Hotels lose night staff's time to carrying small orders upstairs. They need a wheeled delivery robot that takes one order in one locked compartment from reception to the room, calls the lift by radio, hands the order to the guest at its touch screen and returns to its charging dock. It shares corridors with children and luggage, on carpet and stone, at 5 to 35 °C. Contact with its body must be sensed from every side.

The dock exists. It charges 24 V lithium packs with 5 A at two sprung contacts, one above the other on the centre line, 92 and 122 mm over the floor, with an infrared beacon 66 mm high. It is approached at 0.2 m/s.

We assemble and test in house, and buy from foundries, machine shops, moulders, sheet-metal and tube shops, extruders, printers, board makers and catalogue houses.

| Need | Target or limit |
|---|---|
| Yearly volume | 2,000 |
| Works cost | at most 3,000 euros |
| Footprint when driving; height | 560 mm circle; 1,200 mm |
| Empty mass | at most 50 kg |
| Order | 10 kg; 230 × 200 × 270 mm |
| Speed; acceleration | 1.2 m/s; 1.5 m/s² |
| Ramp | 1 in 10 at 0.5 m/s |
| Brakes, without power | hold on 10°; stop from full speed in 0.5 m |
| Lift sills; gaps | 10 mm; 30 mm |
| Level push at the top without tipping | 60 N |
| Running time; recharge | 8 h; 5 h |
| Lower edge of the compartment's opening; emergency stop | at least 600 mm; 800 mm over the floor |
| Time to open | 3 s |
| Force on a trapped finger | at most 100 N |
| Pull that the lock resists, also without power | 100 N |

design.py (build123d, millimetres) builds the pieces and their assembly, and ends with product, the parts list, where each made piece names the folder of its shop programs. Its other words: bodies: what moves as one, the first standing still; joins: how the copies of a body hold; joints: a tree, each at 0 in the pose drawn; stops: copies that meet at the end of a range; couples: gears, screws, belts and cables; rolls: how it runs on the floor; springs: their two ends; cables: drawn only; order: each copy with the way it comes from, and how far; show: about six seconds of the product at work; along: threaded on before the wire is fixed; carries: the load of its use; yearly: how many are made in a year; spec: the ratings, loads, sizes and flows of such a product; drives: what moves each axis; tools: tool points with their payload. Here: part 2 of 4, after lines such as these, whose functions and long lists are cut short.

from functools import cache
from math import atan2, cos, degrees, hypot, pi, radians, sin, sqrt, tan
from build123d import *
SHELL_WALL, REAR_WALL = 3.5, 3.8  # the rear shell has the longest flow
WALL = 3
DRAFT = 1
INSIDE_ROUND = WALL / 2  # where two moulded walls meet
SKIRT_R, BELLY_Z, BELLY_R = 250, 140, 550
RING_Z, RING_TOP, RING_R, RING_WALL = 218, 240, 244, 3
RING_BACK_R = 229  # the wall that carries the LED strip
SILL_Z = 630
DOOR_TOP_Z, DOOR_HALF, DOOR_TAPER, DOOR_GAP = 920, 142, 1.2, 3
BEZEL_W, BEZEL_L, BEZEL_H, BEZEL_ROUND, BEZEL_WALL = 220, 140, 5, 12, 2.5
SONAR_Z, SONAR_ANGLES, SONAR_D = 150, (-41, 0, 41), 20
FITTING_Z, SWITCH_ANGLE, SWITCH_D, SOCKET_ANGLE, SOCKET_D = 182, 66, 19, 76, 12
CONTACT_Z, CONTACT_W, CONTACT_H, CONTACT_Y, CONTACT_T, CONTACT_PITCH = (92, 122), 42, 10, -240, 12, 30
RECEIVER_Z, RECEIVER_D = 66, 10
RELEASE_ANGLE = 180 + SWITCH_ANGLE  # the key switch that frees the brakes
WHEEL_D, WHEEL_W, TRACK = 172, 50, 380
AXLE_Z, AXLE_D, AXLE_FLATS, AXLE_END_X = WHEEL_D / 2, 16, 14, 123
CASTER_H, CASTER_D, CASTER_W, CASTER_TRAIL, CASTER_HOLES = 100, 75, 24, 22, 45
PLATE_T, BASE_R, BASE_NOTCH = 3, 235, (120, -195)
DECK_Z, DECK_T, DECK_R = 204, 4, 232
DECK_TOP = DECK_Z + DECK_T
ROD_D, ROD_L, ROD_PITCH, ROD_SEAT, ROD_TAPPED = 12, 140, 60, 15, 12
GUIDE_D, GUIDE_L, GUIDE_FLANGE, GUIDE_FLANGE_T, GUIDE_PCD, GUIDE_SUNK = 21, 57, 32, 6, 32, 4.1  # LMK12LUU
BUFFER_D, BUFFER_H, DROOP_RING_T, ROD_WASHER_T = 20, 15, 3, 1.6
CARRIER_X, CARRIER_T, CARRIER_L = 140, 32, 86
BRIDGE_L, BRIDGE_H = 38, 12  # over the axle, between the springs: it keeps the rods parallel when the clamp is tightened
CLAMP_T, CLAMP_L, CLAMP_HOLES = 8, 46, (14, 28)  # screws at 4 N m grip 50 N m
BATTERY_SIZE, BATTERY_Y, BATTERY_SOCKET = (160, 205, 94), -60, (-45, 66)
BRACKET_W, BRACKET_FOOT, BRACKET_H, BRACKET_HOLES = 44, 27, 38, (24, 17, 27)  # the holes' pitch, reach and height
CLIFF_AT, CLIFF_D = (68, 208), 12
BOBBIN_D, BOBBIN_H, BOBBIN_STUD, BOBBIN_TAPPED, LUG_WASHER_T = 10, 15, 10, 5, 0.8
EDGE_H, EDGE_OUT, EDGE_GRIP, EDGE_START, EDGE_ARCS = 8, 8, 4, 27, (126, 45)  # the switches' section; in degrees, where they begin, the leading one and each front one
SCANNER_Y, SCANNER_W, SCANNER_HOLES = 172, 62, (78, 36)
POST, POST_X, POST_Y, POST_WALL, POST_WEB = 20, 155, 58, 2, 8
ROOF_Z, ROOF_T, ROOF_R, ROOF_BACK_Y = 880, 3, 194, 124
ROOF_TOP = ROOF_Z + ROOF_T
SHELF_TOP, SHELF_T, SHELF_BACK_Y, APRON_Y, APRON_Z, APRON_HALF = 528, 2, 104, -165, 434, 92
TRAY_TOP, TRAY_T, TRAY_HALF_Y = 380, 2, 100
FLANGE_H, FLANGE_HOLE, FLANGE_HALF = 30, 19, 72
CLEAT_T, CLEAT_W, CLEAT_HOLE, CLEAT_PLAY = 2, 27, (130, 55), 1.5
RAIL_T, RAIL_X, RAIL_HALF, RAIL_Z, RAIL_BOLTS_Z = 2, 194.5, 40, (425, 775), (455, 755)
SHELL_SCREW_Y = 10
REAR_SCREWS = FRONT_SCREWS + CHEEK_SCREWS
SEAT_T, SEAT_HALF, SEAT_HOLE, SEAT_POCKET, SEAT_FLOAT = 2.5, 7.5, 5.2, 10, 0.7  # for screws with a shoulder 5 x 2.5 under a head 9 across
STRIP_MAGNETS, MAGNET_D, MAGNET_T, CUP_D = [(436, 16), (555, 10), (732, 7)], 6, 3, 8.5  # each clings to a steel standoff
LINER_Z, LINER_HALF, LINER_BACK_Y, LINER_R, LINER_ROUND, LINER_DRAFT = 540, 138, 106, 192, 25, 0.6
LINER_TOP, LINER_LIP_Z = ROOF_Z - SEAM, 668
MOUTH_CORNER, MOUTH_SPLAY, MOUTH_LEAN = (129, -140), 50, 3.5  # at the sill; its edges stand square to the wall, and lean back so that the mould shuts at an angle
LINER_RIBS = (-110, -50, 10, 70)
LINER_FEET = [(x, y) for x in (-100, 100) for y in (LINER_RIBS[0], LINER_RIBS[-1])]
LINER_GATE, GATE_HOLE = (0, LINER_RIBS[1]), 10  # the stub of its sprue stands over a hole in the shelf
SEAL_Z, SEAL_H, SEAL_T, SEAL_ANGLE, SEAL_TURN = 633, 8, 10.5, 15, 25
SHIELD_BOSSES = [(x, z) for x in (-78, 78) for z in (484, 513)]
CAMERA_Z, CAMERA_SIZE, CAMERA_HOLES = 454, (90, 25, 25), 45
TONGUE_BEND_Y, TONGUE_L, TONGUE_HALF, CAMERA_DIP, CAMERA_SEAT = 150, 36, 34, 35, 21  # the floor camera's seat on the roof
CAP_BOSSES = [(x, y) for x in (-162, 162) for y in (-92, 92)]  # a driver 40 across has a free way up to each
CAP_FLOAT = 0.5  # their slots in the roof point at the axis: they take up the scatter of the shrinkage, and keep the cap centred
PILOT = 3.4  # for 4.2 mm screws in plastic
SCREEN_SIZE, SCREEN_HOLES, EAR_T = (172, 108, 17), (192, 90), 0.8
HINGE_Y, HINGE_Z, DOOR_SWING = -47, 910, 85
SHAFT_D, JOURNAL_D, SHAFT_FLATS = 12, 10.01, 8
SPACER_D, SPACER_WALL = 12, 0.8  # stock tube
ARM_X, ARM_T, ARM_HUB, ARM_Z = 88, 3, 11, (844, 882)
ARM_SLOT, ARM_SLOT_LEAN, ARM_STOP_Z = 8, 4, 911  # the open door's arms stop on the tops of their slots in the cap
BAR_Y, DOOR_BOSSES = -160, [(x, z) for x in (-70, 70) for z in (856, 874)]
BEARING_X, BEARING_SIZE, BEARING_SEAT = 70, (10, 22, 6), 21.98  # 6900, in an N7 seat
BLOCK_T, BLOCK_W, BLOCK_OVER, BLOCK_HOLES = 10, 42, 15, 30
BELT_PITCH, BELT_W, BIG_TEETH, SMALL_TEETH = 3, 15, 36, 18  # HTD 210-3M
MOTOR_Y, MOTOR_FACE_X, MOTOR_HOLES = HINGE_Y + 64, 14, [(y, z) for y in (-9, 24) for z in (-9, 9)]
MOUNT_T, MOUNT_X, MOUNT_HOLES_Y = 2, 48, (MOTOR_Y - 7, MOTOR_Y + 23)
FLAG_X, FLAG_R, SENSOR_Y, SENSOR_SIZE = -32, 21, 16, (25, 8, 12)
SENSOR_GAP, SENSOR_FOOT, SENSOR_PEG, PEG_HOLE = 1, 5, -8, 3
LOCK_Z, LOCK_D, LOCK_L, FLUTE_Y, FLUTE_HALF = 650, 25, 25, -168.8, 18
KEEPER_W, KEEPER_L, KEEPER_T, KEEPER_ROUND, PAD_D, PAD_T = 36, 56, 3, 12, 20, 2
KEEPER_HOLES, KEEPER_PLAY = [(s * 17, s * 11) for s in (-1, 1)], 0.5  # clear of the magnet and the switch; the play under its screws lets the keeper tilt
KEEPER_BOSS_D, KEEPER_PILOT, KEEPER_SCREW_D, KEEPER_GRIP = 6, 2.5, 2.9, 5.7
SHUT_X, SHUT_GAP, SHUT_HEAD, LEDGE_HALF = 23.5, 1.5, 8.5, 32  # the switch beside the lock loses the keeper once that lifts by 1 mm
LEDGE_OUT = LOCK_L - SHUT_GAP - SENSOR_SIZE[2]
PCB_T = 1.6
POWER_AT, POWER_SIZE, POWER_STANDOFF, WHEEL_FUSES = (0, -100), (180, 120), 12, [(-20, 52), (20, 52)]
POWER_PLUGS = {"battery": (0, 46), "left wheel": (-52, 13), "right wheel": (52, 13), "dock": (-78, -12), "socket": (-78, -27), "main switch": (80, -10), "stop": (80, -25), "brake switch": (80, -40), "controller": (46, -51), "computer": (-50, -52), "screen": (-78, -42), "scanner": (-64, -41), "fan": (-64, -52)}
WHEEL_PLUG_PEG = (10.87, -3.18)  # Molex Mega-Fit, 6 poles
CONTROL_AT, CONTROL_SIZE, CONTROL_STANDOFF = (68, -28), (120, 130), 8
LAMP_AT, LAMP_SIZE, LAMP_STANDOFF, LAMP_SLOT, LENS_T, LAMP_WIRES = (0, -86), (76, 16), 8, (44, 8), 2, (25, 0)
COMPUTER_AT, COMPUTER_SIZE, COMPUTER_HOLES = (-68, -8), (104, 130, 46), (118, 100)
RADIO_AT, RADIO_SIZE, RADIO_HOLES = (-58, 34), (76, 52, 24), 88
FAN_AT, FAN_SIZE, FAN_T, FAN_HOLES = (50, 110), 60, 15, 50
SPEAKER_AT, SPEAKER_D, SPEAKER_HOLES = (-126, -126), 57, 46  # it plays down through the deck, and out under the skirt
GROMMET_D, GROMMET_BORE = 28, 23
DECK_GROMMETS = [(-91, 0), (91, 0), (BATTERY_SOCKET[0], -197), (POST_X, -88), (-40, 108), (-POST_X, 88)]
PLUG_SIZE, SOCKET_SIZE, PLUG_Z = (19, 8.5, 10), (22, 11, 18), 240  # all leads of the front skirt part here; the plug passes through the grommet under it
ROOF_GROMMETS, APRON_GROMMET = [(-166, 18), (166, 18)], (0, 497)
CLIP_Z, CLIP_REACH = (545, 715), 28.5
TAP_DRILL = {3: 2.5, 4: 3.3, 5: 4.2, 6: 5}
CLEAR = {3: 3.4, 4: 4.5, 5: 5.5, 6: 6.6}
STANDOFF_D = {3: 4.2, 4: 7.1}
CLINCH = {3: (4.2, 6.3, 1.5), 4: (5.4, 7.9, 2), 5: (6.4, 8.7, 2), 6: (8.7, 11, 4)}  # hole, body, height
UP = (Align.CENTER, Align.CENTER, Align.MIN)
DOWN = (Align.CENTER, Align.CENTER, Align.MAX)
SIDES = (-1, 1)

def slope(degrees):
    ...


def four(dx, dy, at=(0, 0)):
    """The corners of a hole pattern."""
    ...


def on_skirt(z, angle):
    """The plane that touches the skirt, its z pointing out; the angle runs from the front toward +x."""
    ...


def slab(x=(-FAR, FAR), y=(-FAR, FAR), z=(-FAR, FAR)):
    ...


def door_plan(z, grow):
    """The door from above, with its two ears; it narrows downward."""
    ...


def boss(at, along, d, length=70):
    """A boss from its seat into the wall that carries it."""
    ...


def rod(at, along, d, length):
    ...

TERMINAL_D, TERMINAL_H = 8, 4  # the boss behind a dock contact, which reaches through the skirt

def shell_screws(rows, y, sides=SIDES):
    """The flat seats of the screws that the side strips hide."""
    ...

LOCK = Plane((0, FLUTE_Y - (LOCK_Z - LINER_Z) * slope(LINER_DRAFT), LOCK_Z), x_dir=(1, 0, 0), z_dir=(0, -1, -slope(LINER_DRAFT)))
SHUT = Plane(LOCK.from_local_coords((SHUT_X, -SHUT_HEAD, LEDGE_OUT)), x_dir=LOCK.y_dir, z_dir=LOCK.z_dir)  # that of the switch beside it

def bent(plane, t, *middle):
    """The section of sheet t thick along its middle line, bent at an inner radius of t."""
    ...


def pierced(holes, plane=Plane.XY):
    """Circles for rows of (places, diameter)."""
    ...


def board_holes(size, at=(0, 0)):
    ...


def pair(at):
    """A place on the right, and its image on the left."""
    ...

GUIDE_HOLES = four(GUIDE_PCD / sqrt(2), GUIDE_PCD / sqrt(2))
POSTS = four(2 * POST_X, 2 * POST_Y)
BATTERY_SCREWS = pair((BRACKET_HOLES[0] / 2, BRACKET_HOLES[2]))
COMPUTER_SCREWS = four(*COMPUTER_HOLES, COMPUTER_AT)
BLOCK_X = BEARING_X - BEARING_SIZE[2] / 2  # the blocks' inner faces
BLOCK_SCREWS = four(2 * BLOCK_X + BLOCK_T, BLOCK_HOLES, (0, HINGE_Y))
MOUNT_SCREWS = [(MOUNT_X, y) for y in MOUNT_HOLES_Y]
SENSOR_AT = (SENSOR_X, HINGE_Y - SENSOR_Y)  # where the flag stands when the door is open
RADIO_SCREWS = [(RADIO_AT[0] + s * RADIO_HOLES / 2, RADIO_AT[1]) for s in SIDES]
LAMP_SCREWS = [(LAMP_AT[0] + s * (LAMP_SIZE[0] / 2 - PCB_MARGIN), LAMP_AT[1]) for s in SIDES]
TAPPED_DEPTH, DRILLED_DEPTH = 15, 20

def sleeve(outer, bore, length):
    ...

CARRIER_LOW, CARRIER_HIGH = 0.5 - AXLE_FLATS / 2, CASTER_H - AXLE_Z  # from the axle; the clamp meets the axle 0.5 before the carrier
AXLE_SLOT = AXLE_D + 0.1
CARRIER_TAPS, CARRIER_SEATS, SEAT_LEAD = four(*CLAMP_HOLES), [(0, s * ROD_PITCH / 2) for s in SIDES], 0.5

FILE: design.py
def make_carrier():
    """The axle lies in its slot, under the bridge that meets the buffer. The rods stand in H7 seats, and a screw draws each onto the floor of its seat."""
    with BuildPart() as carrier:
        with BuildSketch(Plane.XY.offset(CARRIER_LOW)):
            RectangleRounded(CARRIER_T, CARRIER_L, 4)
        extrude(amount=CARRIER_HIGH - CARRIER_LOW)
        with Locations((0, 0, CARRIER_HIGH)):
            Box(CARRIER_T, BRIDGE_L, BRIDGE_H, align=UP)
        with Locations(*[(x, y, CARRIER_LOW) for x, y in CARRIER_TAPS]):
            Cylinder(3, TAPPED_DEPTH, align=UP, mode=Mode.SUBTRACT)
            Cylinder(TAP_DRILL[6] / 2, DRILLED_DEPTH, align=UP, mode=Mode.SUBTRACT)
        with Locations((0, 0, AXLE_FLATS / 2)):
            Box(2 * CARRIER_T, AXLE_SLOT, 2 * AXLE_D, align=DOWN, mode=Mode.SUBTRACT)
        with Locations(*[(x, y, CARRIER_HIGH) for x, y in CARRIER_SEATS]):
            CounterBoreHole(CLEAR[6] / 2, ROD_D / 2, ROD_SEAT)
            Cone(ROD_D / 2, ROD_D / 2 + SEAT_LEAD, SEAT_LEAD, align=DOWN, mode=Mode.SUBTRACT)
    return carrier.part


def make_axle_clamp():
    with BuildPart() as clamp:
        with BuildSketch():
            RectangleRounded(CARRIER_T, CLAMP_L, 3)
            with Locations(*four(*CLAMP_HOLES)):
                Circle(CLEAR[6] / 2, mode=Mode.SUBTRACT)
        extrude(amount=CLAMP_T)
    return clamp.part


def make_battery_bracket():
    """Its back lies on y = 0. The rear one takes the pack's two pins; the front one is screwed to the pack, and slides out with it once the front skirt is off."""
    pitch, reach, height = BRACKET_HOLES
    with BuildPart() as bracket:
        extrude(bent(Plane.YZ, PLATE_T, (-BRACKET_FOOT, PLATE_T / 2), (-PLATE_T / 2, PLATE_T / 2), (-PLATE_T / 2, BRACKET_H)), BRACKET_W / 2, both=True)
        extrude(pierced([(pair((pitch / 2, -reach)), CLEAR[5])]), PLATE_T, mode=Mode.SUBTRACT)
        extrude(pierced([(pair((pitch / 2, height)), CLEAR[5])], Plane.XZ), PLATE_T, mode=Mode.SUBTRACT)
    return bracket.part


CONTACT_TAPPED, CONTACT_DRILLED, TERMINAL_TAPPED = 7, 9.5, 9


def make_dock_contact():
    """Its back lies on z = 0. Two screws hold it in the skirt; the lead's lug is clamped on its boss, metal to metal."""
    with BuildPart() as contact:
        with BuildSketch():
            RectangleRounded(CONTACT_W, CONTACT_H, 2)
        extrude(amount=CONTACT_T)
        chamfer(contact.edges().group_by(Axis.Z)[-1], 0.5)
        Cylinder(TERMINAL_D / 2, TERMINAL_H, align=DOWN)
        for x, z, tapped in ((-CONTACT_PITCH / 2, 0, CONTACT_TAPPED), (CONTACT_PITCH / 2, 0, CONTACT_TAPPED), (0, -TERMINAL_H, TERMINAL_TAPPED)):
            with Locations((x, 0, z)):
                Cylinder(2, tapped, align=UP, mode=Mode.SUBTRACT)
                Cylinder(TAP_DRILL[4] / 2, tapped + CONTACT_DRILLED - CONTACT_TAPPED, align=UP, mode=Mode.SUBTRACT)
    return contact.part


# ================================================================ Frame and compartment
POST_L, POST_TAPPED = ROOF_Z - DECK_TOP, 15
POST_INNER = POST_X - POST / 2


PLATE_BOLTS_Z, RAIL_TAPPED = (TRAY_TOP - FLANGE_HOLE, SHELF_TOP - FLANGE_HOLE), 12


def post_section():
    """The corners of the outline and of the two hollows: a square tube with a web along x, which takes all screws."""
    half, inside = POST / 2, POST / 2 - POST_WALL
    broken = lambda x, y0, y1, c: [(x - c, y0), (x, y0 + c), (x, y1 - c), (x - c, y1), (c - x, y1), (-x, y1 - c), (-x, y0 + c), (c - x, y0)]
    return broken(half, -half, half, 0.6), broken(inside, POST_WEB / 2, inside, 0.6), broken(inside, -inside, -POST_WEB / 2, 0.6)


def make_frame_post():
    """Its cross holes set the heights of tray, shelf and rail; +x faces outward."""
    outline, *hollows = post_section()
    with BuildPart() as post:
        with BuildSketch():
            Polygon(*outline, align=None)
            for hollow in hollows:
                Polygon(*hollow, align=None, mode=Mode.SUBTRACT)
            Circle(TAP_DRILL[5] / 2, mode=Mode.SUBTRACT)
        extrude(amount=POST_L)
        with Locations(Plane.XY.offset(POST_L), Plane(origin=(0, 0, 0), z_dir=(0, 0, -1))):
            Cylinder(2.5, POST_TAPPED, align=DOWN, mode=Mode.SUBTRACT)
        with Locations(Plane.YZ.offset(POST / 2)):
            with Locations(*[(0, z - DECK_TOP) for z in PLATE_BOLTS_Z]):
                Hole(CLEAR[5] / 2)
            with Locations(*[(0, z - DECK_TOP) for z in RAIL_BOLTS_Z]):
                Hole(TAP_DRILL[5] / 2)
                Cylinder(2.5, RAIL_TAPPED, align=DOWN, mode=Mode.SUBTRACT)
    return post.part


def flanged(top, t):
    """A plate with a flange down at its left, whose nuts take bolts through the posts. At its right it stays clear of them, and is screwed to a cleat."""
    x, z = POST_INNER - t / 2, top - t / 2
    with BuildPart() as plate:
        extrude(bent(Plane.XZ, t, (-x, top - FLANGE_H), (-x, z), (0, z)), FLANGE_HALF, both=True)
        extrude(pierced([(pair((POST_Y, top - FLANGE_HOLE)), CLINCH[5][0])], Plane.YZ), -200, mode=Mode.SUBTRACT)
    return plate.part


CLEAT_SCREWS = [(CLEAT_HOLE[0], s * CLEAT_HOLE[1]) for s in SIDES]


def make_cleat():
    """Its top lies on z = 0. Its slots take up the scatter of the bends and of the posts' places."""
    x, z = POST_INNER - CLEAT_T / 2, -CLEAT_T / 2
    with BuildPart() as cleat:
        extrude(bent(Plane.XZ, CLEAT_T, (POST_INNER - CLEAT_W, z), (x, z), (x, TRAY_T - FLANGE_H)), FLANGE_HALF, both=True)
        extrude(pierced([(pair((POST_Y, TRAY_T - FLANGE_HOLE)), CLINCH[5][0])], Plane.YZ), 200, mode=Mode.SUBTRACT)
        with BuildSketch(), Locations(*CLEAT_SCREWS):
            SlotCenterToCenter(2 * CLEAT_PLAY, CLEAR[4])
        extrude(amount=-CLEAT_T, mode=Mode.SUBTRACT)
    return cleat.part


def make_tray():
    with BuildPart() as tray:
        add(flanged(TRAY_TOP, TRAY_T))
        with BuildSketch(Plane.XY.offset(TRAY_TOP)):
            RectangleRounded(2 * POST_INNER - 16, 2 * TRAY_HALF_Y, 10)
        extrude(amount=-TRAY_T)
        extrude(pierced([(board_holes(CONTROL_SIZE, CONTROL_AT), STANDOFF_D[3]), (COMPUTER_SCREWS, CLINCH[3][0]), (CLEAT_SCREWS, CLINCH[4][0])]), 400, mode=Mode.SUBTRACT)
    return tray.part


CAMERA_SCREWS = [(s * CAMERA_HOLES / 2, CAMERA_Z) for s in SIDES]


def make_shelf():
    """Carries the liner; its apron holds the shield and the docking camera."""
    half, bend = POST_INNER - 8, APRON_Y + 2 * SHELF_T
    with BuildPart() as shelf:
        add(flanged(SHELF_TOP, SHELF_T))
        with BuildSketch(Plane.XY.offset(SHELF_TOP)) as plan:
            right = [(APRON_HALF, bend), (APRON_HALF, bend + 10), (half, -116), (half, SHELF_BACK_Y)]
            Polygon(*right, *[(-x, y) for x, y in right[::-1]], align=None)
            fillet(plan.vertices().filter_by(lambda v: abs(v.X) > APRON_HALF + 1), 10)
        extrude(amount=-SHELF_T)
        y, z = APRON_Y + SHELF_T / 2, SHELF_TOP - SHELF_T / 2
        extrude(bent(Plane.YZ, SHELF_T, (y, APRON_Z), (y, z), (bend + 5, z)), APRON_HALF, both=True)
        extrude(pierced([(LINER_FEET, CLEAR[4]), (CLEAT_SCREWS, CLINCH[4][0]), ([LINER_GATE], GATE_HOLE)]), 600, mode=Mode.SUBTRACT)
        extrude(pierced([(SHIELD_BOSSES, CLEAR[4]), (CAMERA_SCREWS, CLEAR[3]), ([(0, CAMERA_Z)], 18), ([APRON_GROMMET], GROMMET_D)], Plane.XZ), 200, mode=Mode.SUBTRACT)
    return shelf.part


RAIL_STANDOFFS = [(s * SHELL_SCREW_Y, *row) for row in REAR_SCREWS for s in SIDES] + [(0, *row) for row in STRIP_MAGNETS]


def make_side_rail():
    """A hat section between two posts: it braces them, carries the shells and is the duct of the cables."""
    foot, crown, wall = POST_X + POST / 2 + RAIL_T / 2, RAIL_X + RAIL_T / 2, RAIL_HALF - RAIL_T / 2
    line = [(foot, -FLANGE_HALF), (foot, -wall), (crown, -wall), (crown, wall), (foot, wall), (foot, FLANGE_HALF)]
    with BuildPart() as rail:
        extrude(bent(Plane.XY.offset(RAIL_Z[0]), RAIL_T, *line), RAIL_Z[1] - RAIL_Z[0], dir=(0, 0, 1))
        seats = [(y, z) for y, z, _ in RAIL_STANDOFFS]
        bolts = [(s * POST_Y, z) for s in SIDES for z in RAIL_BOLTS_Z]
        extrude(pierced([(seats, STANDOFF_D[4]), (bolts, CLEAR[5]), (pair((POST_Y, PLATE_BOLTS_Z[1])), 12), ([(0, 497), (0, 620)], 40)], Plane.YZ), 300, mode=Mode.SUBTRACT)
    return rail.part


TONGUE = Plane((0, TONGUE_BEND_Y, ROOF_Z + ROOF_T / 2), x_dir=(-1, 0, 0), z_dir=(0, cos(radians(CAMERA_DIP)), -sin(radians(CAMERA_DIP))))
FLOOR_CAMERA = Plane(TONGUE.from_local_coords((0, CAMERA_SEAT, ROOF_T / 2)), x_dir=TONGUE.x_dir, z_dir=TONGUE.z_dir)


def make_roof():
    """Its front edge runs under the cap's lip; a tongue at the back carries the floor camera."""
    middle, tip = ROOF_Z + ROOF_T / 2, TONGUE.from_local_coords((0, TONGUE_L))
    with BuildPart() as roof:
        with BuildSketch(Plane.XY.offset(ROOF_Z)):
            Circle(ROOF_R)
            with Locations((0, ROOF_BACK_Y)):
                Rectangle(500, 100, align=(Align.CENTER, Align.MIN), mode=Mode.SUBTRACT)
        extrude(amount=ROOF_T)
        extrude(door_plan(ROOF_Z, DOOR_GAP + 1), ROOF_T, dir=(0, 0, 1), mode=Mode.SUBTRACT)
        fillet(roof.edges().filter_by(Axis.Z).filter_by(lambda e: abs(e.center().Y) > 1 and hypot(e.center().X, e.center().Y) > ROOF_R - 0.1), 3)
        extrude(bent(Plane.YZ, ROOF_T, (ROOF_BACK_Y - 5, middle), (TONGUE_BEND_Y, middle), (tip.Y, tip.Z)), TONGUE_HALF, both=True)
        extrude(pierced([(pair((CAMERA_HOLES / 2, 0)), CLEAR[3]), ([(0, 0)], 14)], FLOOR_CAMERA), -ROOF_T, mode=Mode.SUBTRACT)
        with BuildSketch(Plane.XY.offset(ROOF_Z)):
            with Locations(*pair((ARM_X + ARM_T / 2, HINGE_Y - 25))):  # for the door's arms
                SlotOverall(84, ARM_SLOT, rotation=90)
            with Locations(LAMP_AT):
                SlotOverall(*LAMP_SLOT)
            for x, y in CAP_BOSSES:
                with Locations((x, y)):
                    SlotCenterToCenter(2 * CAP_FLOAT, CLEAR[5], rotation=degrees(atan2(y, x)))
        extrude(amount=ROOF_T, mode=Mode.SUBTRACT)
        holes = [(POSTS, CLEAR[5]), (BLOCK_SCREWS, CLEAR[4]), (LAMP_SCREWS, STANDOFF_D[3]), (ROOF_GROMMETS, GROMMET_D)]
        holes += [([SENSOR_AT, *RADIO_SCREWS], CLINCH[3][0]), (MOUNT_SCREWS, CLINCH[4][0]), ([(SENSOR_AT[0] + SENSOR_PEG, SENSOR_AT[1])], PEG_HOLE)]
        extrude(pierced(holes), 1000, mode=Mode.SUBTRACT)
    return roof.part


def liner_plan(z, inset):
    grow = (z - LINER_Z) * slope(LINER_DRAFT) - inset
    with BuildSketch(Plane.XY.offset(z)) as plan:
        Circle(LINER_R + grow)
        with Locations((0, LINER_BACK_Y + grow - 200)):
            RectangleRounded(2 * (LINER_HALF + grow), 400, LINER_ROUND + grow, mode=Mode.INTERSECT)
        fillet(plan.vertices().filter_by(lambda v: v.Y < -100), 12 + grow)
    return plan.sketch


def flute_plan(z, inset, half, out):
    """A recess in the liner's front wall: the deep one takes the lock, the wide one its switch."""
    grow = (z - LINER_Z) * slope(LINER_DRAFT) - inset
    with BuildSketch(Plane.XY.offset(z)) as plan, Locations((0, FLUTE_Y - out - grow - 30)):
        RectangleRounded(2 * (half - grow), 60, 4.5 - grow)
    return plan.sketch


@cache
def tub(inset=0):
    with BuildPart() as body:
        loft([liner_plan(z, inset) for z in (LINER_Z + inset, LINER_TOP + 60)], ruled=True)
        fillet(body.edges().group_by(Axis.Z)[0], 8 - inset)
        for half, out in ((FLUTE_HALF, 0), (LEDGE_HALF, LEDGE_OUT)):
            loft([flute_plan(z, inset, half, out) for z in (LINER_Z - 10, LINER_LIP_Z + 40)], ruled=True, mode=Mode.SUBTRACT)
    return body.part


def mouth(grow=0):
    (x, y), low = MOUTH_CORNER, LINER_LIP_Z - grow
    with BuildPart() as prism:
        for rise in (0, 350):
            wide = x + (grow + rise * slope(MOUTH_LEAN)) / cos(radians(MOUTH_SPLAY))
            back, front = ((wide + out * slope(MOUTH_SPLAY), y - out) for out in (-30, 120))
            with BuildSketch(Plane.XY.offset(low + rise)):
                Polygon((-front[0], front[1]), front, back, (-back[0], back[1]), align=None)
        loft(ruled=True)
        fillet(prism.edges().group_by(Axis.Z)[0].filter_by(Axis.X, reverse=True), 8 + grow)
    return prism.part


def liner_room():
    """The inside of the tub; the corners beside and under the lock's recess are rounded."""
    at_foot = lambda p: p.Y < FLUTE_Y + 2 * WALL and abs(p.X) < LEDGE_HALF + 2 * WALL and p.Z < LINER_Z + 3 * WALL
    corners = [(s * x, y, SILL_Z) for s in SIDES for x, y in ((FLUTE_HALF + WALL, FLUTE_Y - LEDGE_OUT + WALL), (LEDGE_HALF + WALL, WALL - LINER_R))]
    with BuildPart() as room:
        add(tub(WALL))
        foot = [e for e in room.edges() if all(at_foot(e @ t) for t in (0, 0.5, 1))]
        fillet(foot + [room.edges().sort_by_distance(corner)[0] for corner in corners], INSIDE_ROUND)
    return room.part


def liner_moulding():
    """A tub, clear inside 270 wide, 301 high under the door's arms and 235 to 290 deep, which holds spills up to the sill."""
    with BuildPart() as liner:
        add(tub() & slab(z=(0, LINER_TOP)))
        add(liner_room(), mode=Mode.SUBTRACT)
        add(mouth(), mode=Mode.SUBTRACT)
        for y in LINER_RIBS:  # ribs that stand on the shelf
            with BuildSketch(Plane.XY.offset(SHELF_TOP)), Locations((0, y)):
                Rectangle(2 * LINER_FEET[-1][0], 1.6)
            extrude(amount=LINER_Z - SHELF_TOP + 0.5, taper=-DRAFT)
        add(boss((*LINER_GATE, SHELF_TOP), (0, 0, 1), 4.5, LINER_Z - SHELF_TOP + 0.5))
        for x, y in LINER_FEET:
            add(boss((x, y, SHELF_TOP), (0, 0, 1), 8.5, LINER_Z - SHELF_TOP + 0.5))
            add(rod((x, y, SHELF_TOP), (0, 0, 1), PILOT, LINER_Z - SHELF_TOP + 0.6), mode=Mode.SUBTRACT)
    return liner.part


LINER_HOLES = [(LOCK, CLEAR[4]), (SHUT, CLEAR[3]), (SHUT.shift_origin(SHUT.from_local_coords((SENSOR_PEG, 0))), PEG_HOLE)]


def make_liner():
    with BuildPart() as liner:
        add(liner_moulding())
        for seat, d in LINER_HOLES:
            with Locations(seat):
                Cylinder(d / 2, 10, mode=Mode.SUBTRACT)
    return liner.part


SEAL_R = LINER_R + (SEAL_Z - LINER_Z) * slope(LINER_DRAFT)


def make_sill_seal():
    """Soft open-cell foam on the liner's lip, each side of the lock. The door's weight and, over the last millimetre, the magnet squeeze it from 10.5 to 7.8 with 6 N; it stops rattle and dust, not water."""
    with BuildPart() as seal:
        with BuildSketch():
            Circle(SEAL_R + SEAL_T)
            Circle(SEAL_R, mode=Mode.SUBTRACT)
            Polygon((0, 0), (-300 * slope(SEAL_ANGLE), -300), (300 * slope(SEAL_ANGLE), -300), align=None, mode=Mode.INTERSECT)
        extrude(amount=SEAL_H)
    return seal.part


def make_lamp_lens():
    with BuildPart() as lens:
        with BuildSketch():
            SlotOverall(LAMP_SLOT[0] + 12, LAMP_SLOT[1] + 10)
        extrude(amount=LENS_T)
    return lens.part


# ================================================================ Door drive
SHAFT_HALF, FLATS_X = ARM_X + ARM_T - 0.5, ARM_X - 0.5  # so that the forks are clamped against the spacers
SPACER_X = BLOCK_X + BEARING_SIZE[2]
FLAT_DEPTH, FLAT_X, FLAG_TURN = 0.8, (FLAG_X - 7, 22), DOOR_SWING / 2

def make_door_shaft():
    """Along z. Flats at the ends drive the arms; a long flat takes the freewheel's set screw and the flag's nut."""
    with BuildPart() as shaft:
        Cylinder(JOURNAL_D / 2, 2 * SHAFT_HALF)
        Cylinder(SHAFT_D / 2, 2 * BLOCK_X)
        chamfer(shaft.edges().filter_by(GeomType.CIRCLE).filter_by(lambda e: e.radius > 5.5 or abs(e.center().Z) > ARM_X), 0.3)
        for s in SIDES:
            for t in SIDES:
                add(slab(y=(t * SHAFT_FLATS / 2, t * 9), z=(s * FLATS_X, s * 99)), mode=Mode.SUBTRACT)
            add(rod((0, 0, s * SHAFT_HALF), (0, 0, -s), 5, 12), mode=Mode.SUBTRACT)
            add(rod((0, 0, s * SHAFT_HALF), (0, 0, -s), TAP_DRILL[5], 16), mode=Mode.SUBTRACT)
        add(slab(y=(-9, FLAT_DEPTH - SHAFT_D / 2), z=FLAT_X), rotation=(0, 0, FLAG_TURN), mode=Mode.SUBTRACT)
        add(rod((0, -9, FLAG_X), (0, 1, 0), 4, 18), rotation=(0, 0, FLAG_TURN), mode=Mode.SUBTRACT)
    return shaft.part


def make_shaft_spacer():
    return sleeve(SPACER_D, SPACER_D - 2 * SPACER_WALL, ARM_X - SPACER_X)


def make_keeper():
    """Wider than the magnet, and on a rubber pad, so that it finds its seat; one end is the target of the switch. Two screws in the door's bosses take the lock's pull."""
    with BuildPart() as keeper:
        with BuildSketch():
            RectangleRounded(KEEPER_L, KEEPER_W, KEEPER_ROUND)
            with Locations(*KEEPER_HOLES):
                Circle(CLEAR[KEEPER_BOSS_D] / 2, mode=Mode.SUBTRACT)
        extrude(amount=KEEPER_T)
    return keeper.part


BLOCK_FOOT, BLOCK_BORE, BLOCK_TAPPED = HINGE_Z - ROOF_TOP, 19.5, 9


def make_bearing_block():
    """The seat opens toward +z; its foot lies toward -y."""
    with BuildPart() as block:
        with BuildSketch() as outline:
            with Locations((0, (BLOCK_OVER - BLOCK_FOOT) / 2)):
                Rectangle(BLOCK_W, BLOCK_OVER + BLOCK_FOOT)
            fillet(outline.vertices().group_by(Axis.Y)[-1], 12)
            Circle(BLOCK_BORE / 2, mode=Mode.SUBTRACT)
        extrude(amount=-BLOCK_T)
        Cylinder(BEARING_SEAT / 2, BEARING_SIZE[2], align=DOWN, mode=Mode.SUBTRACT)
        Cone(BEARING_SEAT / 2, BEARING_SEAT / 2 + 0.4, 0.4, align=DOWN, mode=Mode.SUBTRACT)
        for s in SIDES:
            add(rod((s * BLOCK_HOLES / 2, -BLOCK_FOOT, -BLOCK_T / 2), (0, 1, 0), 4, BLOCK_TAPPED), mode=Mode.SUBTRACT)
            add(rod((s * BLOCK_HOLES / 2, -BLOCK_FOOT, -BLOCK_T / 2), (0, 1, 0), TAP_DRILL[4], BLOCK_TAPPED + 3), mode=Mode.SUBTRACT)
    return block.part


def make_door_carrier():
    """A bar behind the door's brow with two swan-neck arms, whose forks slide onto the shaft's flats."""
    x, y = ARM_X + ARM_T / 2, BAR_Y + ARM_T / 2
    back, neck, low, high = HINGE_Y + ARM_HUB, HINGE_Y - 3, *ARM_Z
    with BuildPart() as carrier:
        extrude(bent(Plane.XY.offset(low), ARM_T, (-x, back), (-x, y), (x, y), (x, back)), 80, dir=(0, 0, 1))
        with BuildSketch(Plane.YZ) as arm:
            Polygon((BAR_Y - 5, low), (back, low), (back, HINGE_Z + ARM_HUB), (HINGE_Y - ARM_HUB, HINGE_Z + ARM_HUB), (HINGE_Y - ARM_HUB, HINGE_Z - 10), (neck, HINGE_Z - 20), (neck, low + 13), (HINGE_Y - 52, low + 13), (BAR_Y + 26, high), (BAR_Y - 5, high), align=None)
            fillet(arm.vertices().sort_by_distance((back, low, 0))[0], 18)
            fillet(arm.vertices().sort_by_distance((neck, low + 13, 0))[0], 7)
            fillet(arm.vertices().group_by(Axis.Y)[-1], 5)
            with Locations((HINGE_Y, HINGE_Z)):
                fork = Circle(JOURNAL_D / 2 + 0.1, mode=Mode.PRIVATE) + Rectangle(20, 12, align=(Align.MIN, Align.CENTER), mode=Mode.PRIVATE)
                fork &= Rectangle(60, SHAFT_FLATS + 0.2, mode=Mode.PRIVATE)
            add(fork, mode=Mode.SUBTRACT)
        extrude(amount=200, both=True, mode=Mode.INTERSECT)
        extrude(pierced([(DOOR_BOSSES, CLEAR[4])], Plane.XZ.offset(-BAR_Y)), 5, both=True, mode=Mode.SUBTRACT)
    return carrier.part


MOTOR_SCREWS = [(MOTOR_Y + y, HINGE_Z + z) for y, z in MOTOR_HOLES]


def make_motor_mount():
    x, z = MOTOR_FACE_X - MOUNT_T / 2, ROOF_TOP + MOUNT_T / 2
    with BuildPart() as mount:
        extrude(bent(Plane.XZ.offset(-MOTOR_Y - 8), MOUNT_T, (x, HINGE_Z + 16), (x, z), (MOUNT_X + 9, z)), 26, both=True)
        extrude(pierced([(MOTOR_SCREWS, CLEAR[3]), ([(MOTOR_Y, HINGE_Z)], 10)], Plane.YZ), 30, mode=Mode.SUBTRACT)
        with BuildSketch(), Locations(*MOUNT_SCREWS):  # slots, to tension the belt
            SlotCenterToCenter(5, CLEAR[4], rotation=90)
        extrude(amount=ROOF_TOP + 5, mode=Mode.SUBTRACT)
    return mount.part


# ================================================================ Circuit boards
def bare_board(size, holes):
    with BuildPart() as board:
        with BuildSketch():
            Rectangle(*size)
            with Locations(*holes):
                Circle(1.6, mode=Mode.SUBTRACT)
        extrude(amount=PCB_T)
    return board.part


LAMP_HOLES = [(x - LAMP_AT[0], 0) for x, _ in LAMP_SCREWS]


def make_power_board():
    with BuildPart() as board:
        add(bare_board(POWER_SIZE, board_holes(POWER_SIZE)))
        with Locations(*WHEEL_FUSES):  # for the pegs of their holders
            Cylinder(1.2, PCB_T, align=UP, mode=Mode.SUBTRACT)
        with Locations(POWER_PLUGS["left wheel"], POWER_PLUGS["right wheel"]), Locations(*pair(WHEEL_PLUG_PEG)):
            Cylinder(1.5, PCB_T, align=UP, mode=Mode.SUBTRACT)
    return board.part


def make_control_board():
    return bare_board(CONTROL_SIZE, board_holes(CONTROL_SIZE))


def make_lamp_board():
    return bare_board(LAMP_SIZE, LAMP_HOLES)


# ================================================================ Bought units
def spun(*section):
    """A body of revolution about z from the corners (radius, height) of its section."""
    with BuildPart() as body:
        with BuildSketch(Plane.XZ):
            Polygon(*section, align=None)
        revolve(axis=Axis.Z)
    return body.part


HUB_R, AXLE_L = 68, TRACK / 2 - AXLE_END_X


def make_wheel_stator():
    """Along z, which points outward: the hollow axle with its flats, two bearings, the wound stator and the brake."""
    with BuildPart() as stator:
        add(spun((4.2, -AXLE_L), (AXLE_D / 2, -AXLE_L), (AXLE_D / 2, -32), (10, -32), (10, -22), (17.5, -22), (17.5, -14), (12, -14), (12, -3), (40, -3), (40, -12), (58, -12), (58, 12), (40, 12), (38, 12), (38, 18.8), (24, 18.8), (24, 3), (12, 3), (12, 14), (17.5, 14), (17.5, 22), (0, 22), (0, -50), (4.2, -50)))
        for s in SIDES:
            add(slab(y=(s * AXLE_FLATS / 2, s * 9), z=(-AXLE_L, -32)), mode=Mode.SUBTRACT)
        with PolarLocations(52, 27):
            Box(14, 4, 30, mode=Mode.SUBTRACT)
    return stator.part


def make_wheel_rotor():
    half = WHEEL_W / 2
    with BuildPart() as rotor:
        add(spun((15, -half), (24, -half), (30, -22), (60, -22), (62, -half + 1), (HUB_R, -half + 1), (HUB_R, half - 1), (62, half - 1), (60, 22), (30, 22), (24, half), (0, half), (0, 22.1), (17.55, 22.1), (17.55, 14), (23, 14), (23, 19), (58.6, 19), (58.6, -19), (23, -19), (23, -14), (17.55, -14), (17.55, -22.1), (15, -22.1)))
        with Locations((0, 0, 22)), PolarLocations(52, 6):
            Cylinder(3.5, 2, align=UP)
    return rotor.part


def make_wheel_seal():
    """Sits in the rotor's inner cover; its lip runs on the axle."""
    face = -WHEEL_W / 2
    return spun((10, face), (15, face), (15, face + 2.8), (13.5, face + 2.8), (13.5, face + 1), (11.2, face + 1), (10.8, face + 2.4), (10, face + 2.2))


def make_tyre():
    with BuildPart() as tyre:
        with BuildSketch(Plane.XZ) as section:
            with Locations((HUB_R, 0)):
                Rectangle(WHEEL_D / 2 - HUB_R, WHEEL_W, align=(Align.MIN, Align.CENTER))
            fillet(section.vertices().group_by(Axis.X)[-1], 10)
            with Locations((WHEEL_D / 2, -8), (WHEEL_D / 2, 8)):
                Rectangle(4, 2.5, mode=Mode.SUBTRACT)
        revolve(axis=Axis.Z)
    return tyre.part


CASTER_PLATE_T = 2.5


def make_caster_plate():
    top = CASTER_H - CASTER_PLATE_T
    with BuildPart() as plate:
        with BuildSketch(Plane.XY.offset(top)):
            RectangleRounded(60, 60, 6)
            with Locations(*four(CASTER_HOLES, CASTER_HOLES)):
                Circle(CLEAR[6] / 2, mode=Mode.SUBTRACT)
        extrude(amount=CASTER_PLATE_T)
        add(spun((0, top), (21, top), (21, 90), (6, 90), (6, 85.9), (13, 85.9), (13, 82), (0, 82)))
    return plate.part


def make_caster_fork():
    axle, inner = CASTER_D / 2, CASTER_W / 2 + 2
    with BuildPart() as fork:
        add(spun((6.05, 89.95), (22, 89.95), (22, 80), (19, 80), (19, 86), (6.05, 86)))
        for s in SIDES:
            with BuildSketch(Plane.YZ.offset(s * inner)) as leg:
                Polygon((-15, 86), (-15, 76), (CASTER_TRAIL - 8, axle - 10), (CASTER_TRAIL + 11, axle - 10), (CASTER_TRAIL + 11, axle + 10), (15, 86), align=None)
                fillet(leg.vertices().group_by(Axis.Y)[0], 7)
            extrude(amount=2.5, dir=(s, 0, 0))
            add(rod((s * (inner - 1.9), CASTER_TRAIL, axle), (s, 0, 0), 13, 5))
        add(rod((-inner, CASTER_TRAIL, axle), (1, 0, 0), 8, 2 * inner))
    return fork.part


def make_caster_wheel():
    half = CASTER_W / 2
    with BuildPart() as wheel:
        with BuildSketch(Plane.XZ) as section:
            Polygon((4.04, -half), (11, -half), (13, -6), (26, -6), (28, -half), (CASTER_D / 2, -half), (CASTER_D / 2, half), (28, half), (26, 6), (13, 6), (11, half), (4.04, half), align=None)
            fillet(section.vertices().group_by(Axis.X)[-1], 7)
        revolve(axis=Axis.Z)
    return wheel.part


def make_guide_rod():
    """Ground to g6, and tapped at both ends."""
    r = ROD_D / 2 - 0.01
    end = [(0, ROD_TAPPED + 3), (TAP_DRILL[6] / 2, ROD_TAPPED + 3), (TAP_DRILL[6] / 2, ROD_TAPPED), (3, ROD_TAPPED), (3, 0), (r - 0.5, 0), (r, 0.5)]
    return spun(*end, *[(x, ROD_L - z) for x, z in end[::-1]])


def make_linear_bearing():
    """Its flange stands on z = 0. It has play in the deck, and is screwed tight with the rod in it."""
    with BuildPart() as bearing:
        add(ears(GUIDE_FLANGE, GUIDE_FLANGE, GUIDE_HOLES, CLEAR[4], GUIDE_FLANGE_T))
        Cylinder(GUIDE_D / 2, GUIDE_L - GUIDE_FLANGE_T, align=DOWN)
        with Locations((0, 0, GUIDE_FLANGE_T)):
            Hole(ROD_D / 2 + 0.01)
            with Locations(*GUIDE_HOLES):
                Cylinder(4, GUIDE_SUNK, align=DOWN, mode=Mode.SUBTRACT)
    return bearing.part


def make_rubber_mount():
    """It stands on z = 0 with its stud down; its upper plate is tapped."""
    r = BOBBIN_D / 2
    return spun((0, -BOBBIN_STUD), (2, -BOBBIN_STUD), (2, 0), (r, 0), (r, BOBBIN_H), (2, BOBBIN_H), (2, BOBBIN_H - BOBBIN_TAPPED), (0, BOBBIN_H - BOBBIN_TAPPED))


BUFFER_STUD = 12


def make_buffer():
    """Its stud stands on z = 0."""
    return spun((0, -BUFFER_H), (BUFFER_D / 2, -BUFFER_H), (BUFFER_D / 2, 0), (3, 0), (3, BUFFER_STUD), (0, BUFFER_STUD))


def case(size, corner=4):
    with BuildPart() as body:
        with BuildSketch():
            RectangleRounded(size[0], size[1], corner)
        extrude(amount=size[2])
    return body.part


def ears(length, width, holes, d, t=2, z=0):
    """The mounting flange of a unit."""
    with BuildPart() as flange:
        with BuildSketch(Plane.XY.offset(z)):
            RectangleRounded(length, width, 3)
            with Locations(*holes):
                Circle(d / 2, mode=Mode.SUBTRACT)
        extrude(amount=t)
    return flange.part


SOCKET_OUT = 8


def make_battery():
    """Its screws end in blind inserts of the case, clear of the cells."""
    with BuildPart() as battery:
        add(case(BATTERY_SIZE, 8))
        fillet(battery.edges().group_by(Axis.Z)[0] + battery.edges().group_by(Axis.Z)[-1], 3)
        with Locations(Plane.XZ.offset(BATTERY_SIZE[1] / 2)):
            with Locations(BATTERY_SOCKET):
                Box(24, 12, SOCKET_OUT, align=UP)
            with Locations(*BATTERY_SCREWS):
                Cylinder(2.5, 9, align=DOWN, mode=Mode.SUBTRACT)
        with Locations(Plane.XZ.offset(-BATTERY_SIZE[1] / 2)), Locations(*BATTERY_SCREWS):
            Cone(2, 2.6, 6, align=DOWN)
    return battery.part


SCANNER_H = 94


def make_scanner():
    """It looks ahead and to both sides through the slot, 283 over the floor."""
    with BuildPart() as scanner:
        add(ears(SCANNER_HOLES[0] + 12, SCANNER_HOLES[1] + 14, four(*SCANNER_HOLES), CLEAR[4], 3))
        add(case((SCANNER_W, SCANNER_W, 58), 8))
        add(spun((0, 58), (26, 58), (29, SCANNER_H - 8), (30, SCANNER_H - 8), (30, SCANNER_H), (0, SCANNER_H)))
        add(rod((0, -SCANNER_W / 2, 26), (0, -1, 0), 14, 10))
    return scanner.part


def make_camera():
    """Its back lies on z = 0."""
    with BuildPart() as camera:
        with BuildSketch():
            SlotOverall(CAMERA_SIZE[0], CAMERA_SIZE[2])
        extrude(amount=CAMERA_SIZE[1])
        with Locations(*[(x, 0, CAMERA_SIZE[1]) for x in (-32, -16, 4, 30)]):
            Cylinder(4.5, 2, mode=Mode.SUBTRACT)
        with Locations(*[(x, 0, 0) for x, _ in CAMERA_SCREWS]):
            Cylinder(1.5, 6, align=UP, mode=Mode.SUBTRACT)
        Box(9, 3.5, 4, align=UP, mode=Mode.SUBTRACT)
    return camera.part


def make_sonar():
    return spun((0, 1.4), (7, 1.4), (7, 0.6), (8.5, 0.6), (8.5, 1.6), (11, 1.4), (12.5, -0.05), (SONAR_D / 2, -0.05), (SONAR_D / 2, -12), (8, -12), (8, -20), (0, -20))


def panel_device(d, length, *front):
    """A threaded body d across behind a panel, with the corners of what stands before it."""
    return spun((0, -length), (d / 2 - 1.5, -length), (d / 2 - 1.5, -14), (d / 2, -14), (d / 2, 0), *front)


def make_main_switch():
    return panel_device(SWITCH_D, 30, (11, 0), (10.5, 2), (8, 2), (8, 1), (7, 1), (7, 2.2), (0, 2.2))


def make_brake_switch():
    with BuildPart() as switch:
        add(panel_device(SWITCH_D, 30, (11, 0), (10, 3), (6.5, 3), (6.5, 2.5), (0, 2.5)))
        with Locations((0, 0, 2.5)):  # the keyway
            Box(1.5, 7, 16, align=DOWN, mode=Mode.SUBTRACT)
    return switch.part


def make_charge_socket():
    return panel_device(SOCKET_D, 18, (7.5, 0), (7.5, 2), (4.5, 2), (4.5, -7), (1.2, -7), (1.2, 0), (0, 0))


def make_dock_receiver():
    return panel_device(RECEIVER_D, 18, (6, 0), (6, 1), (3.5, 1.4), (2.5, 2.4), (0, 2.8))


CLIFF_L = 25


def make_cliff_sensor():
    return panel_device(CLIFF_D, CLIFF_L, (8, 0), (8, 3), (4.5, 3), (4.5, 2), (0, 2))


def make_stop_button():
    """A mushroom 40 across, which stands free of the cap for a palm and for the fingers that turn it back."""
    return panel_device(22, 40, (15, 0), (15, 4), (9, 4), (9, 14), (20, 14), (20, 21), (15, 25), (0, 27))


def make_bump_switch(arc):
    """A hollow rubber edge with the contact strip in it; its foot clips over the base plate."""
    with BuildPart() as edge:
        with BuildSketch(Plane.XZ) as section, Locations((BASE_R, CASTER_H + PLATE_T / 2)):
            with Locations(((EDGE_OUT - EDGE_GRIP) / 2, 0)):
                Rectangle(EDGE_OUT + EDGE_GRIP, EDGE_H)
            fillet(section.vertices().group_by(Axis.X)[-1], 3)
            Rectangle(EDGE_GRIP, PLATE_T, align=(Align.MAX, Align.CENTER), mode=Mode.SUBTRACT)
            with Locations((EDGE_OUT / 2 + 0.5, 0)):
                Circle(2, mode=Mode.SUBTRACT)
        revolve(axis=Axis.Z, revolution_arc=arc)
    return edge.part


def make_skirt_plug():
    with BuildPart() as plug:
        add(case(PLUG_SIZE, 1))
        add(slab((-2, 2), (0, -PLUG_SIZE[1] / 2 - 1.2), (2, PLUG_SIZE[2])))  # its latch
    return plug.part


def make_skirt_socket():
    """The pad of its holder lies toward +y, on the post."""
    reach = -DECK_GROMMETS[3][1] - POST_Y - POST / 2
    with BuildPart() as socket:
        add(case(SOCKET_SIZE, 1))
        add(slab((-1.5, 1.5), (0, reach), (0, SOCKET_SIZE[2])))
        add(slab((-8, 8), (reach - 1.5, reach), (0, SOCKET_SIZE[2])))
    return socket.part


LUG_T, LUG_REACH, LUG_BARREL = 0.8, 7, 8


def make_ring_terminal():
    """Its barrel is bent up, toward +y of the screw."""
    with BuildPart() as lug:
        with BuildSketch():
            Circle(4)
            Rectangle(4, LUG_REACH + 2, align=(Align.CENTER, Align.MIN))
            Circle(2.15, mode=Mode.SUBTRACT)
        extrude(amount=LUG_T)
        add(rod((0, LUG_REACH, 0), (0, 0, 1), 3.6, LUG_BARREL))
    return lug.part


def panel_nut(d):
    with BuildPart() as nut:
        with BuildSketch():
            RegularPolygon(d / 2 + 3.5, 6)
            Circle(d / 2, mode=Mode.SUBTRACT)
        extrude(amount=-3.5)
    return nut.part


def make_screen_case():
    with BuildPart() as screen:
        with Locations((0, 0, -BEZEL_WALL - SCREEN_SIZE[2])):
            add(case((*SCREEN_SIZE[:2], SCREEN_SIZE[2] - 1.5), 2))
        add(ears(SCREEN_HOLES[0] + 10, SCREEN_HOLES[1] + 12, four(*SCREEN_HOLES), 3.2, EAR_T, -BEZEL_H - WALL - EAR_T))
    return screen.part


def make_screen_glass():
    return case((*SCREEN_SIZE[:2], 1.5), 2)


def make_computer():
    w, length, h = COMPUTER_SIZE
    with BuildPart() as computer:
        add(case(COMPUTER_SIZE))
        add(ears(COMPUTER_HOLES[0] + 10, COMPUTER_HOLES[1] + 14, four(*COMPUTER_HOLES), CLEAR[3]))
        with Locations((0, 0, h)), GridLocations(8, 1, 12, 1):
            Box(5, length, 12, align=DOWN, mode=Mode.SUBTRACT)
        with Locations((0, length / 2, 18), (0, -length / 2, 18)), GridLocations(24, 1, 4, 1):
            Box(14, 4, 8, mode=Mode.SUBTRACT)
    return computer.part


def make_radio():
    with BuildPart() as radio:
        add(case(RADIO_SIZE))
        add(ears(RADIO_HOLES + 10, 20, [(s * RADIO_HOLES / 2, 0) for s in SIDES], CLEAR[3], 3))
        for x in (-24, 0, 24):
            add(rod((x, RADIO_SIZE[1] / 2, 12), (0, 1, 0), 7, 6))
    return radio.part


def make_antenna():
    return spun((0, 0), (15, 0), (15, 9), (12, 13), (0, 13))


def make_fan():
    with BuildPart() as fan:
        add(ears(FAN_SIZE, FAN_SIZE, four(FAN_HOLES, FAN_HOLES), CLEAR[4], FAN_T))
        Cylinder(FAN_SIZE / 2 - 2, FAN_T, align=UP, mode=Mode.SUBTRACT)
        Cylinder(12, FAN_T, align=UP)
        with Locations((0, 0, 1)), PolarLocations(20, 4):
            Box(18, 3, 2)
        with Locations((0, 0, 8.5)), PolarLocations(18.5, 7):
            Box(15, 13, 1, rotation=(40, 0, 0))
    return fan.part


def make_speaker():
    with BuildPart() as speaker:
        add(ears(SPEAKER_D, SPEAKER_D, four(SPEAKER_HOLES, SPEAKER_HOLES), CLEAR[4]))
        add(spun((0, 2), (26, 2), (15, 14), (19, 14), (19, 26), (0, 26)))
        add(spun((0, 0), (23, 0), (9, 9), (0, 6)), mode=Mode.SUBTRACT)
    return speaker.part


LED_Z = (223, 235)


def ring_back(z):
    """The radius of the light ring's inner wall."""
    return RING_BACK_R + (RING_TOP - RING_Z) * slope(DRAFT) * (RING_TOP - 2 - z) / (RING_TOP - 2 - RING_Z - RING_WALL)


def make_led_strip():
    with BuildPart() as strip:
        with BuildSketch(Plane.XZ.rotated((0, 0, 4))):
            Polygon(*[(ring_back(z), z) for z in LED_Z], *[(ring_back(z) + 1, z) for z in LED_Z[::-1]], align=None)
        revolve(axis=Axis.Z, revolution_arc=172)
        with Locations((0, 0, sum(LED_Z) / 2)), PolarLocations(RING_BACK_R + 1.7, 21, 10, 160, endpoint=True):
            Box(2, 5, 5)
    return strip.part


def make_grommet(t):
    hole, bore, lip = GROMMET_D / 2, GROMMET_BORE / 2, GROMMET_D / 2 + 2
    return spun((bore, -1.5), (lip, -1.5), (lip, 0), (hole, 0), (hole, t), (lip, t), (lip, t + 1.5), (bore, t + 1.5))


MOTOR_SHAFT_D, MOTOR_SHAFT_L, GEARBOX_T = 6, 18.5, 22


def make_gearmotor():
    """Its face lies on z = 0, the shaft points to -z and the motor to +x."""
    with BuildPart() as motor:
        with Locations((8, 0, 0)):
            add(case((46, 32, GEARBOX_T), 3))
        add(rod((31, 0, 13), (1, 0, 0), 24.4, 32))
        add(rod((63, 0, 13), (1, 0, 0), 22, 10))
        Cylinder(MOTOR_SHAFT_D / 2 + 0.03, 16, align=UP, mode=Mode.SUBTRACT)
        with Locations(*MOTOR_HOLES):
            Cylinder(1.5, 7, align=UP, mode=Mode.SUBTRACT)
    return motor.part


def make_gearmotor_shaft():
    with BuildPart() as shaft:
        add(rod((0, 0, 15.95), (0, 0, -1), MOTOR_SHAFT_D, MOTOR_SHAFT_L + 15.95))
        add(slab(y=(MOTOR_SHAFT_D / 2 - 0.5, 9), z=(-50, -3)), mode=Mode.SUBTRACT)
    return shaft.part


SET_SCREW_X, FREEWHEEL_D, SLIP_D, SLIP_HUB_D, SLIP_HALF, PULLEY_HALF = 16, 22, 26, 32, 18, BELT_W / 2 + 1.7


def pulley_r(teeth):
    return teeth * BELT_PITCH / (2 * pi) - 0.38


def make_pulley(teeth, bore, set_screw=0):
    """Its set screw goes in between the teeth."""
    r, half = pulley_r(teeth), PULLEY_HALF - 1
    with BuildPart() as pulley:
        with BuildSketch():
            Circle(r)
            with PolarLocations(r - 0.3, teeth):
                Circle(0.95, mode=Mode.SUBTRACT)
        extrude(amount=half, both=True)
        with Locations((0, 0, -half - 0.5), (0, 0, half + 0.5)):
            Cylinder(r + 2.2, 1)
        Cylinder(bore / 2, 50, mode=Mode.SUBTRACT)
        if set_screw:
            add(rod((0, 0, 0), (0, 1, 0), set_screw, 20), mode=Mode.SUBTRACT)
    return pulley.part


def make_slip_hub():
    """Disc springs under its nut press the door's pulley between two friction faces."""
    bore, seat, collar, nut = FREEWHEEL_D / 2 - 0.015, SLIP_D / 2, SLIP_HUB_D / 2, SLIP_HUB_D / 2 - 1.5
    return spun((bore, -SLIP_HALF), (nut, -SLIP_HALF), (nut, -13), (collar, -13), (collar, -PULLEY_HALF), (seat, -PULLEY_HALF), (seat, PULLEY_HALF), (collar, PULLEY_HALF), (collar, 11), (bore, 11))


def make_freewheel():
    """Its hub is fast on the shaft. Its outer ring, in the slip hub, takes the hub along toward open, and runs free toward shut."""
    bore, ring = SHAFT_D / 2 + 0.01, FREEWHEEL_D / 2
    with BuildPart() as freewheel:
        add(spun((bore, -SLIP_HALF), (ring - 0.5, -SLIP_HALF), (ring, 0.5 - SLIP_HALF), (ring, 11), (8, 11), (8, 11.5), (12, 11.5), (12, 20.5), (bore, 20.5)))
        add(rod((0, 0, SET_SCREW_X), (0, 1, 0), 4, 20), mode=Mode.SUBTRACT)
    return freewheel.part


def make_belt():
    """Its teeth lie in the pulleys' grooves"""
    with BuildPart() as belt:
        for back, mode in ((1.3, Mode.ADD), (0, Mode.SUBTRACT)):
            big, small, span = pulley_r(BIG_TEETH) + back, pulley_r(SMALL_TEETH) + back, MOTOR_Y - HINGE_Y
            c = (big - small) / span
            a, b = Vector(big * c, big * sqrt(1 - c * c)), Vector(span + small * c, small * sqrt(1 - c * c))
            with BuildSketch():
                with BuildLine():
                    ThreePointArc(a, (-big, 0), (a.X, -a.Y))
                    Line((a.X, -a.Y), (b.X, -b.Y))
                    ThreePointArc((b.X, -b.Y), (span + small, 0), b)
                    Line(b, a)
                make_face()
            extrude(amount=BELT_W / 2, both=True, mode=mode)
    return belt.part


def make_door_sensor():
    with BuildPart() as sensor:
        add(case(SENSOR_SIZE, 1))
        with Locations((-4, 0, SENSOR_FOOT)):
            Box(SENSOR_SIZE[0] - 8, 10, 10, align=UP, mode=Mode.SUBTRACT)
        Cylinder(CLEAR[3] / 2, 20, mode=Mode.SUBTRACT)
        add(rod((SENSOR_PEG, 0, 0), (0, 0, -1), 2.8, 2.5))
    return sensor.part


def make_lock():
    """A permanent pot magnet, whose coil has current only for the moment of opening; its back lies on z = 0."""
    return spun((0, 6), (2, 6), (2, 0), (LOCK_D / 2, 0), (LOCK_D / 2, LOCK_L), (10.5, LOCK_L), (10.5, LOCK_L - 0.5), (5, LOCK_L - 0.5), (5, LOCK_L), (0, LOCK_L))


def make_cable_clip():
    """A ring round z, on a stem whose pad lies toward +x."""
    with BuildPart() as clip:
        Cylinder(11, 5)
        add(slab((0, CLIP_REACH), (-1.5, 1.5), (-2.5, 2.5)))
        add(slab((CLIP_REACH - 1.5, CLIP_REACH), (-8, 8), (-8, 8)))
        Cylinder(9.5, 5, mode=Mode.SUBTRACT)
    return clip.part


# ================================================================ Standard parts
HEADS = {"ISO4762": {3: (5.5, 3), 4: (7, 4), 5: (8.5, 5), 6: (10, 6)}, "ISO7380": {3: (5.7, 1.65), 4: (7.6, 2.2), 5: (9.5, 2.75), 6: (10.5, 3.3)}, "TAPPING": {2.9: (5.5, 2.4), 4.2: (8, 3.5)}}


@cache
def make_screw(kind, d, length):
    r, tip = d / 2, [(0, -length), (d * 0.38, -length), (d / 2, d * 0.12 - length)]
    if kind == "ISO4026":
        return spun(*tip, (r, 0), (0, 0))
    across, top = HEADS[kind][d]
    head = [(r, 0), (across / 2, 0), *([(across / 2, 0.9 * top), (across * 0.45, top)] if kind == "ISO4762" else [(across / 2, 0.2 * top), (across * 0.4, 0.65 * top), (across * 0.22, top)])]
    with BuildPart() as screw:
        add(spun(*tip, *head, (0, top)))
        with BuildSketch(Plane.XY.offset(top)):
            RegularPolygon(0.34 * d, 6)
        extrude(amount=-0.4 * d, mode=Mode.SUBTRACT)
    return screw.part


SHOULDER_THREAD = 5


def make_shell_screw():
    """Its shoulder goes tight on the standoff, so that the plastic bears none of the tightening."""
    tip = -SEAT_T - SHOULDER_THREAD
    with BuildPart() as screw:
        add(spun((0, tip), (1.5, tip), (2, tip + 0.5), (2, -SEAT_T), (2.5, -SEAT_T), (2.5, 0), (4.5, 0), (4.5, 0.6), (3.5, 1), (2, 1.2), (0, 1.2)))
        with BuildSketch(Plane.XY.offset(1.2)):
            RegularPolygon(1.25, 6, major_radius=False)
        extrude(amount=-2, mode=Mode.SUBTRACT)
    return screw.part


def make_keeper_screw():
    """Its captive washer goes tight on the door's boss, and laps the keeper."""
    across, t = 9, 0.8
    with BuildPart() as screw:
        Cylinder(across / 2, t, align=UP)
        with Locations((0, 0, t)):
            add(make_screw("TAPPING", KEEPER_SCREW_D, KEEPER_GRIP + t))
    return screw.part


@cache
def make_nut(d):
    flats, height = {3: (5.5, 2.4), 4: (7, 3.2)}[d]
    with BuildPart() as nut:
        with BuildSketch():
            RegularPolygon(flats / 2, 6, major_radius=False)
            Circle(d / 2, mode=Mode.SUBTRACT)
        extrude(amount=height)
    return nut.part


def make_magnet():
    r = MAGNET_D / 2
    return spun((0, 0), (r - 0.15, 0), (r, 0.2), (r, MAGNET_T - 0.2), (r - 0.15, MAGNET_T), (0, MAGNET_T))


@cache
def make_clinch_nut(d):
    hole, body, height = CLINCH[d]
    return spun((d / 2, -0.9), (hole / 2, -0.9), (hole / 2, 0), (body / 2, 0), (body / 2, height), (d / 2, height))


def make_inner_ring():
    bore, width = BEARING_SIZE[0] / 2, BEARING_SIZE[2]
    return spun((bore + 0.3, 0), (6.9, 0), (6.9, width), (bore + 0.3, width), (bore, width - 0.3), (bore, 0.3))


def make_insert():
    return spun((2.5, -8), (3, -8), (3, 0), (2.5, 0))


# ================================================================ Places
X, Y, Z = Vector(1, 0, 0), Vector(0, 1, 0), Vector(0, 0, 1)


def place(origin, z_dir=Z, x_dir=None):
    return Plane(origin, z_dir=z_dir, x_dir=x_dir).location


def level(points, z, z_dir=Z):
    return [place((x, y, z), z_dir, X) for x, y in points]


def upright(points, y, z_dir=Y):
    return [place((x, y, z), z_dir, X) for x, z in points]


def nut_depth(d):
    """How far behind the skirt's outer face a nut lies whose corners bear on the hollow inner one."""
    return -SHELL_WALL - (d / 2 + 3.5) ** 2 / (2 * SKIRT_R)


WHEELS = [place((s * TRACK / 2, 0, AXLE_Z), s * X, s * Y) for s in SIDES]
HINGE, MOTOR = Vector(0, HINGE_Y, HINGE_Z), Vector(0, MOTOR_Y, HINGE_Z)
FLAG = Vector(0, sin(radians(FLAG_TURN)), -cos(radians(FLAG_TURN)))
ROD_Z = CASTER_H - ROD_SEAT
ROD_TOP = ROD_Z + ROD_L
CLAMP_Z = AXLE_Z - AXLE_FLATS / 2 - CLAMP_T
WASHER_T, WAVE_T = 1.2, 0.5
SWITCH, SOCKET, RELEASE = (on_skirt(FITTING_Z, a) for a in (SWITCH_ANGLE, SOCKET_ANGLE, RELEASE_ANGLE))
RECEIVER = on_skirt(RECEIVER_Z, 0)
SONARS = [on_skirt(SONAR_Z, half + a) for half in (0, 180) for a in SONAR_ANGLES]
CONTACT_SCREWS = [(s * CONTACT_PITCH / 2, z) for z in CONTACT_Z for s in SIDES]
TERMINALS, TERMINAL_Y = [(0, z) for z in CONTACT_Z], CONTACT_Y + TERMINAL_H
POWER_Z, CONTROL_Z, LAMP_Z = DECK_Z + POWER_STANDOFF, TRAY_TOP - TRAY_T + CONTROL_STANDOFF, ROOF_Z + LAMP_STANDOFF + PCB_T
PLATE_BOLTS, RAIL_BOLTS = ([place((s * (POST_X + POST / 2), t * POST_Y, z), s * X, Y) for s in SIDES for z in heights for t in SIDES] for heights in (PLATE_BOLTS_Z, RAIL_BOLTS_Z))
ARCH_Z = TRAY_TOP - TRAY_T - CLIP_REACH  # of the wheel leads, which run through a clip under the tray
ARCHES = [(Vector(*DECK_GROMMETS[k], ARCH_Z), Vector(*POWER_AT, ARCH_Z) + POWER_PLUGS[f"{hand} wheel"]) for k, hand in enumerate(("left", "right"))]

SHELL_SEATS = [p.location for s in SIDES for y in (-SHELL_SCREW_Y, SHELL_SCREW_Y) for p in shell_screws(REAR_SCREWS, y, (s,))]


def rail_standoffs(length):
    return [place((s * RAIL_X, y, z), s * X) for s in SIDES for y, z, n in RAIL_STANDOFFS if n == length]
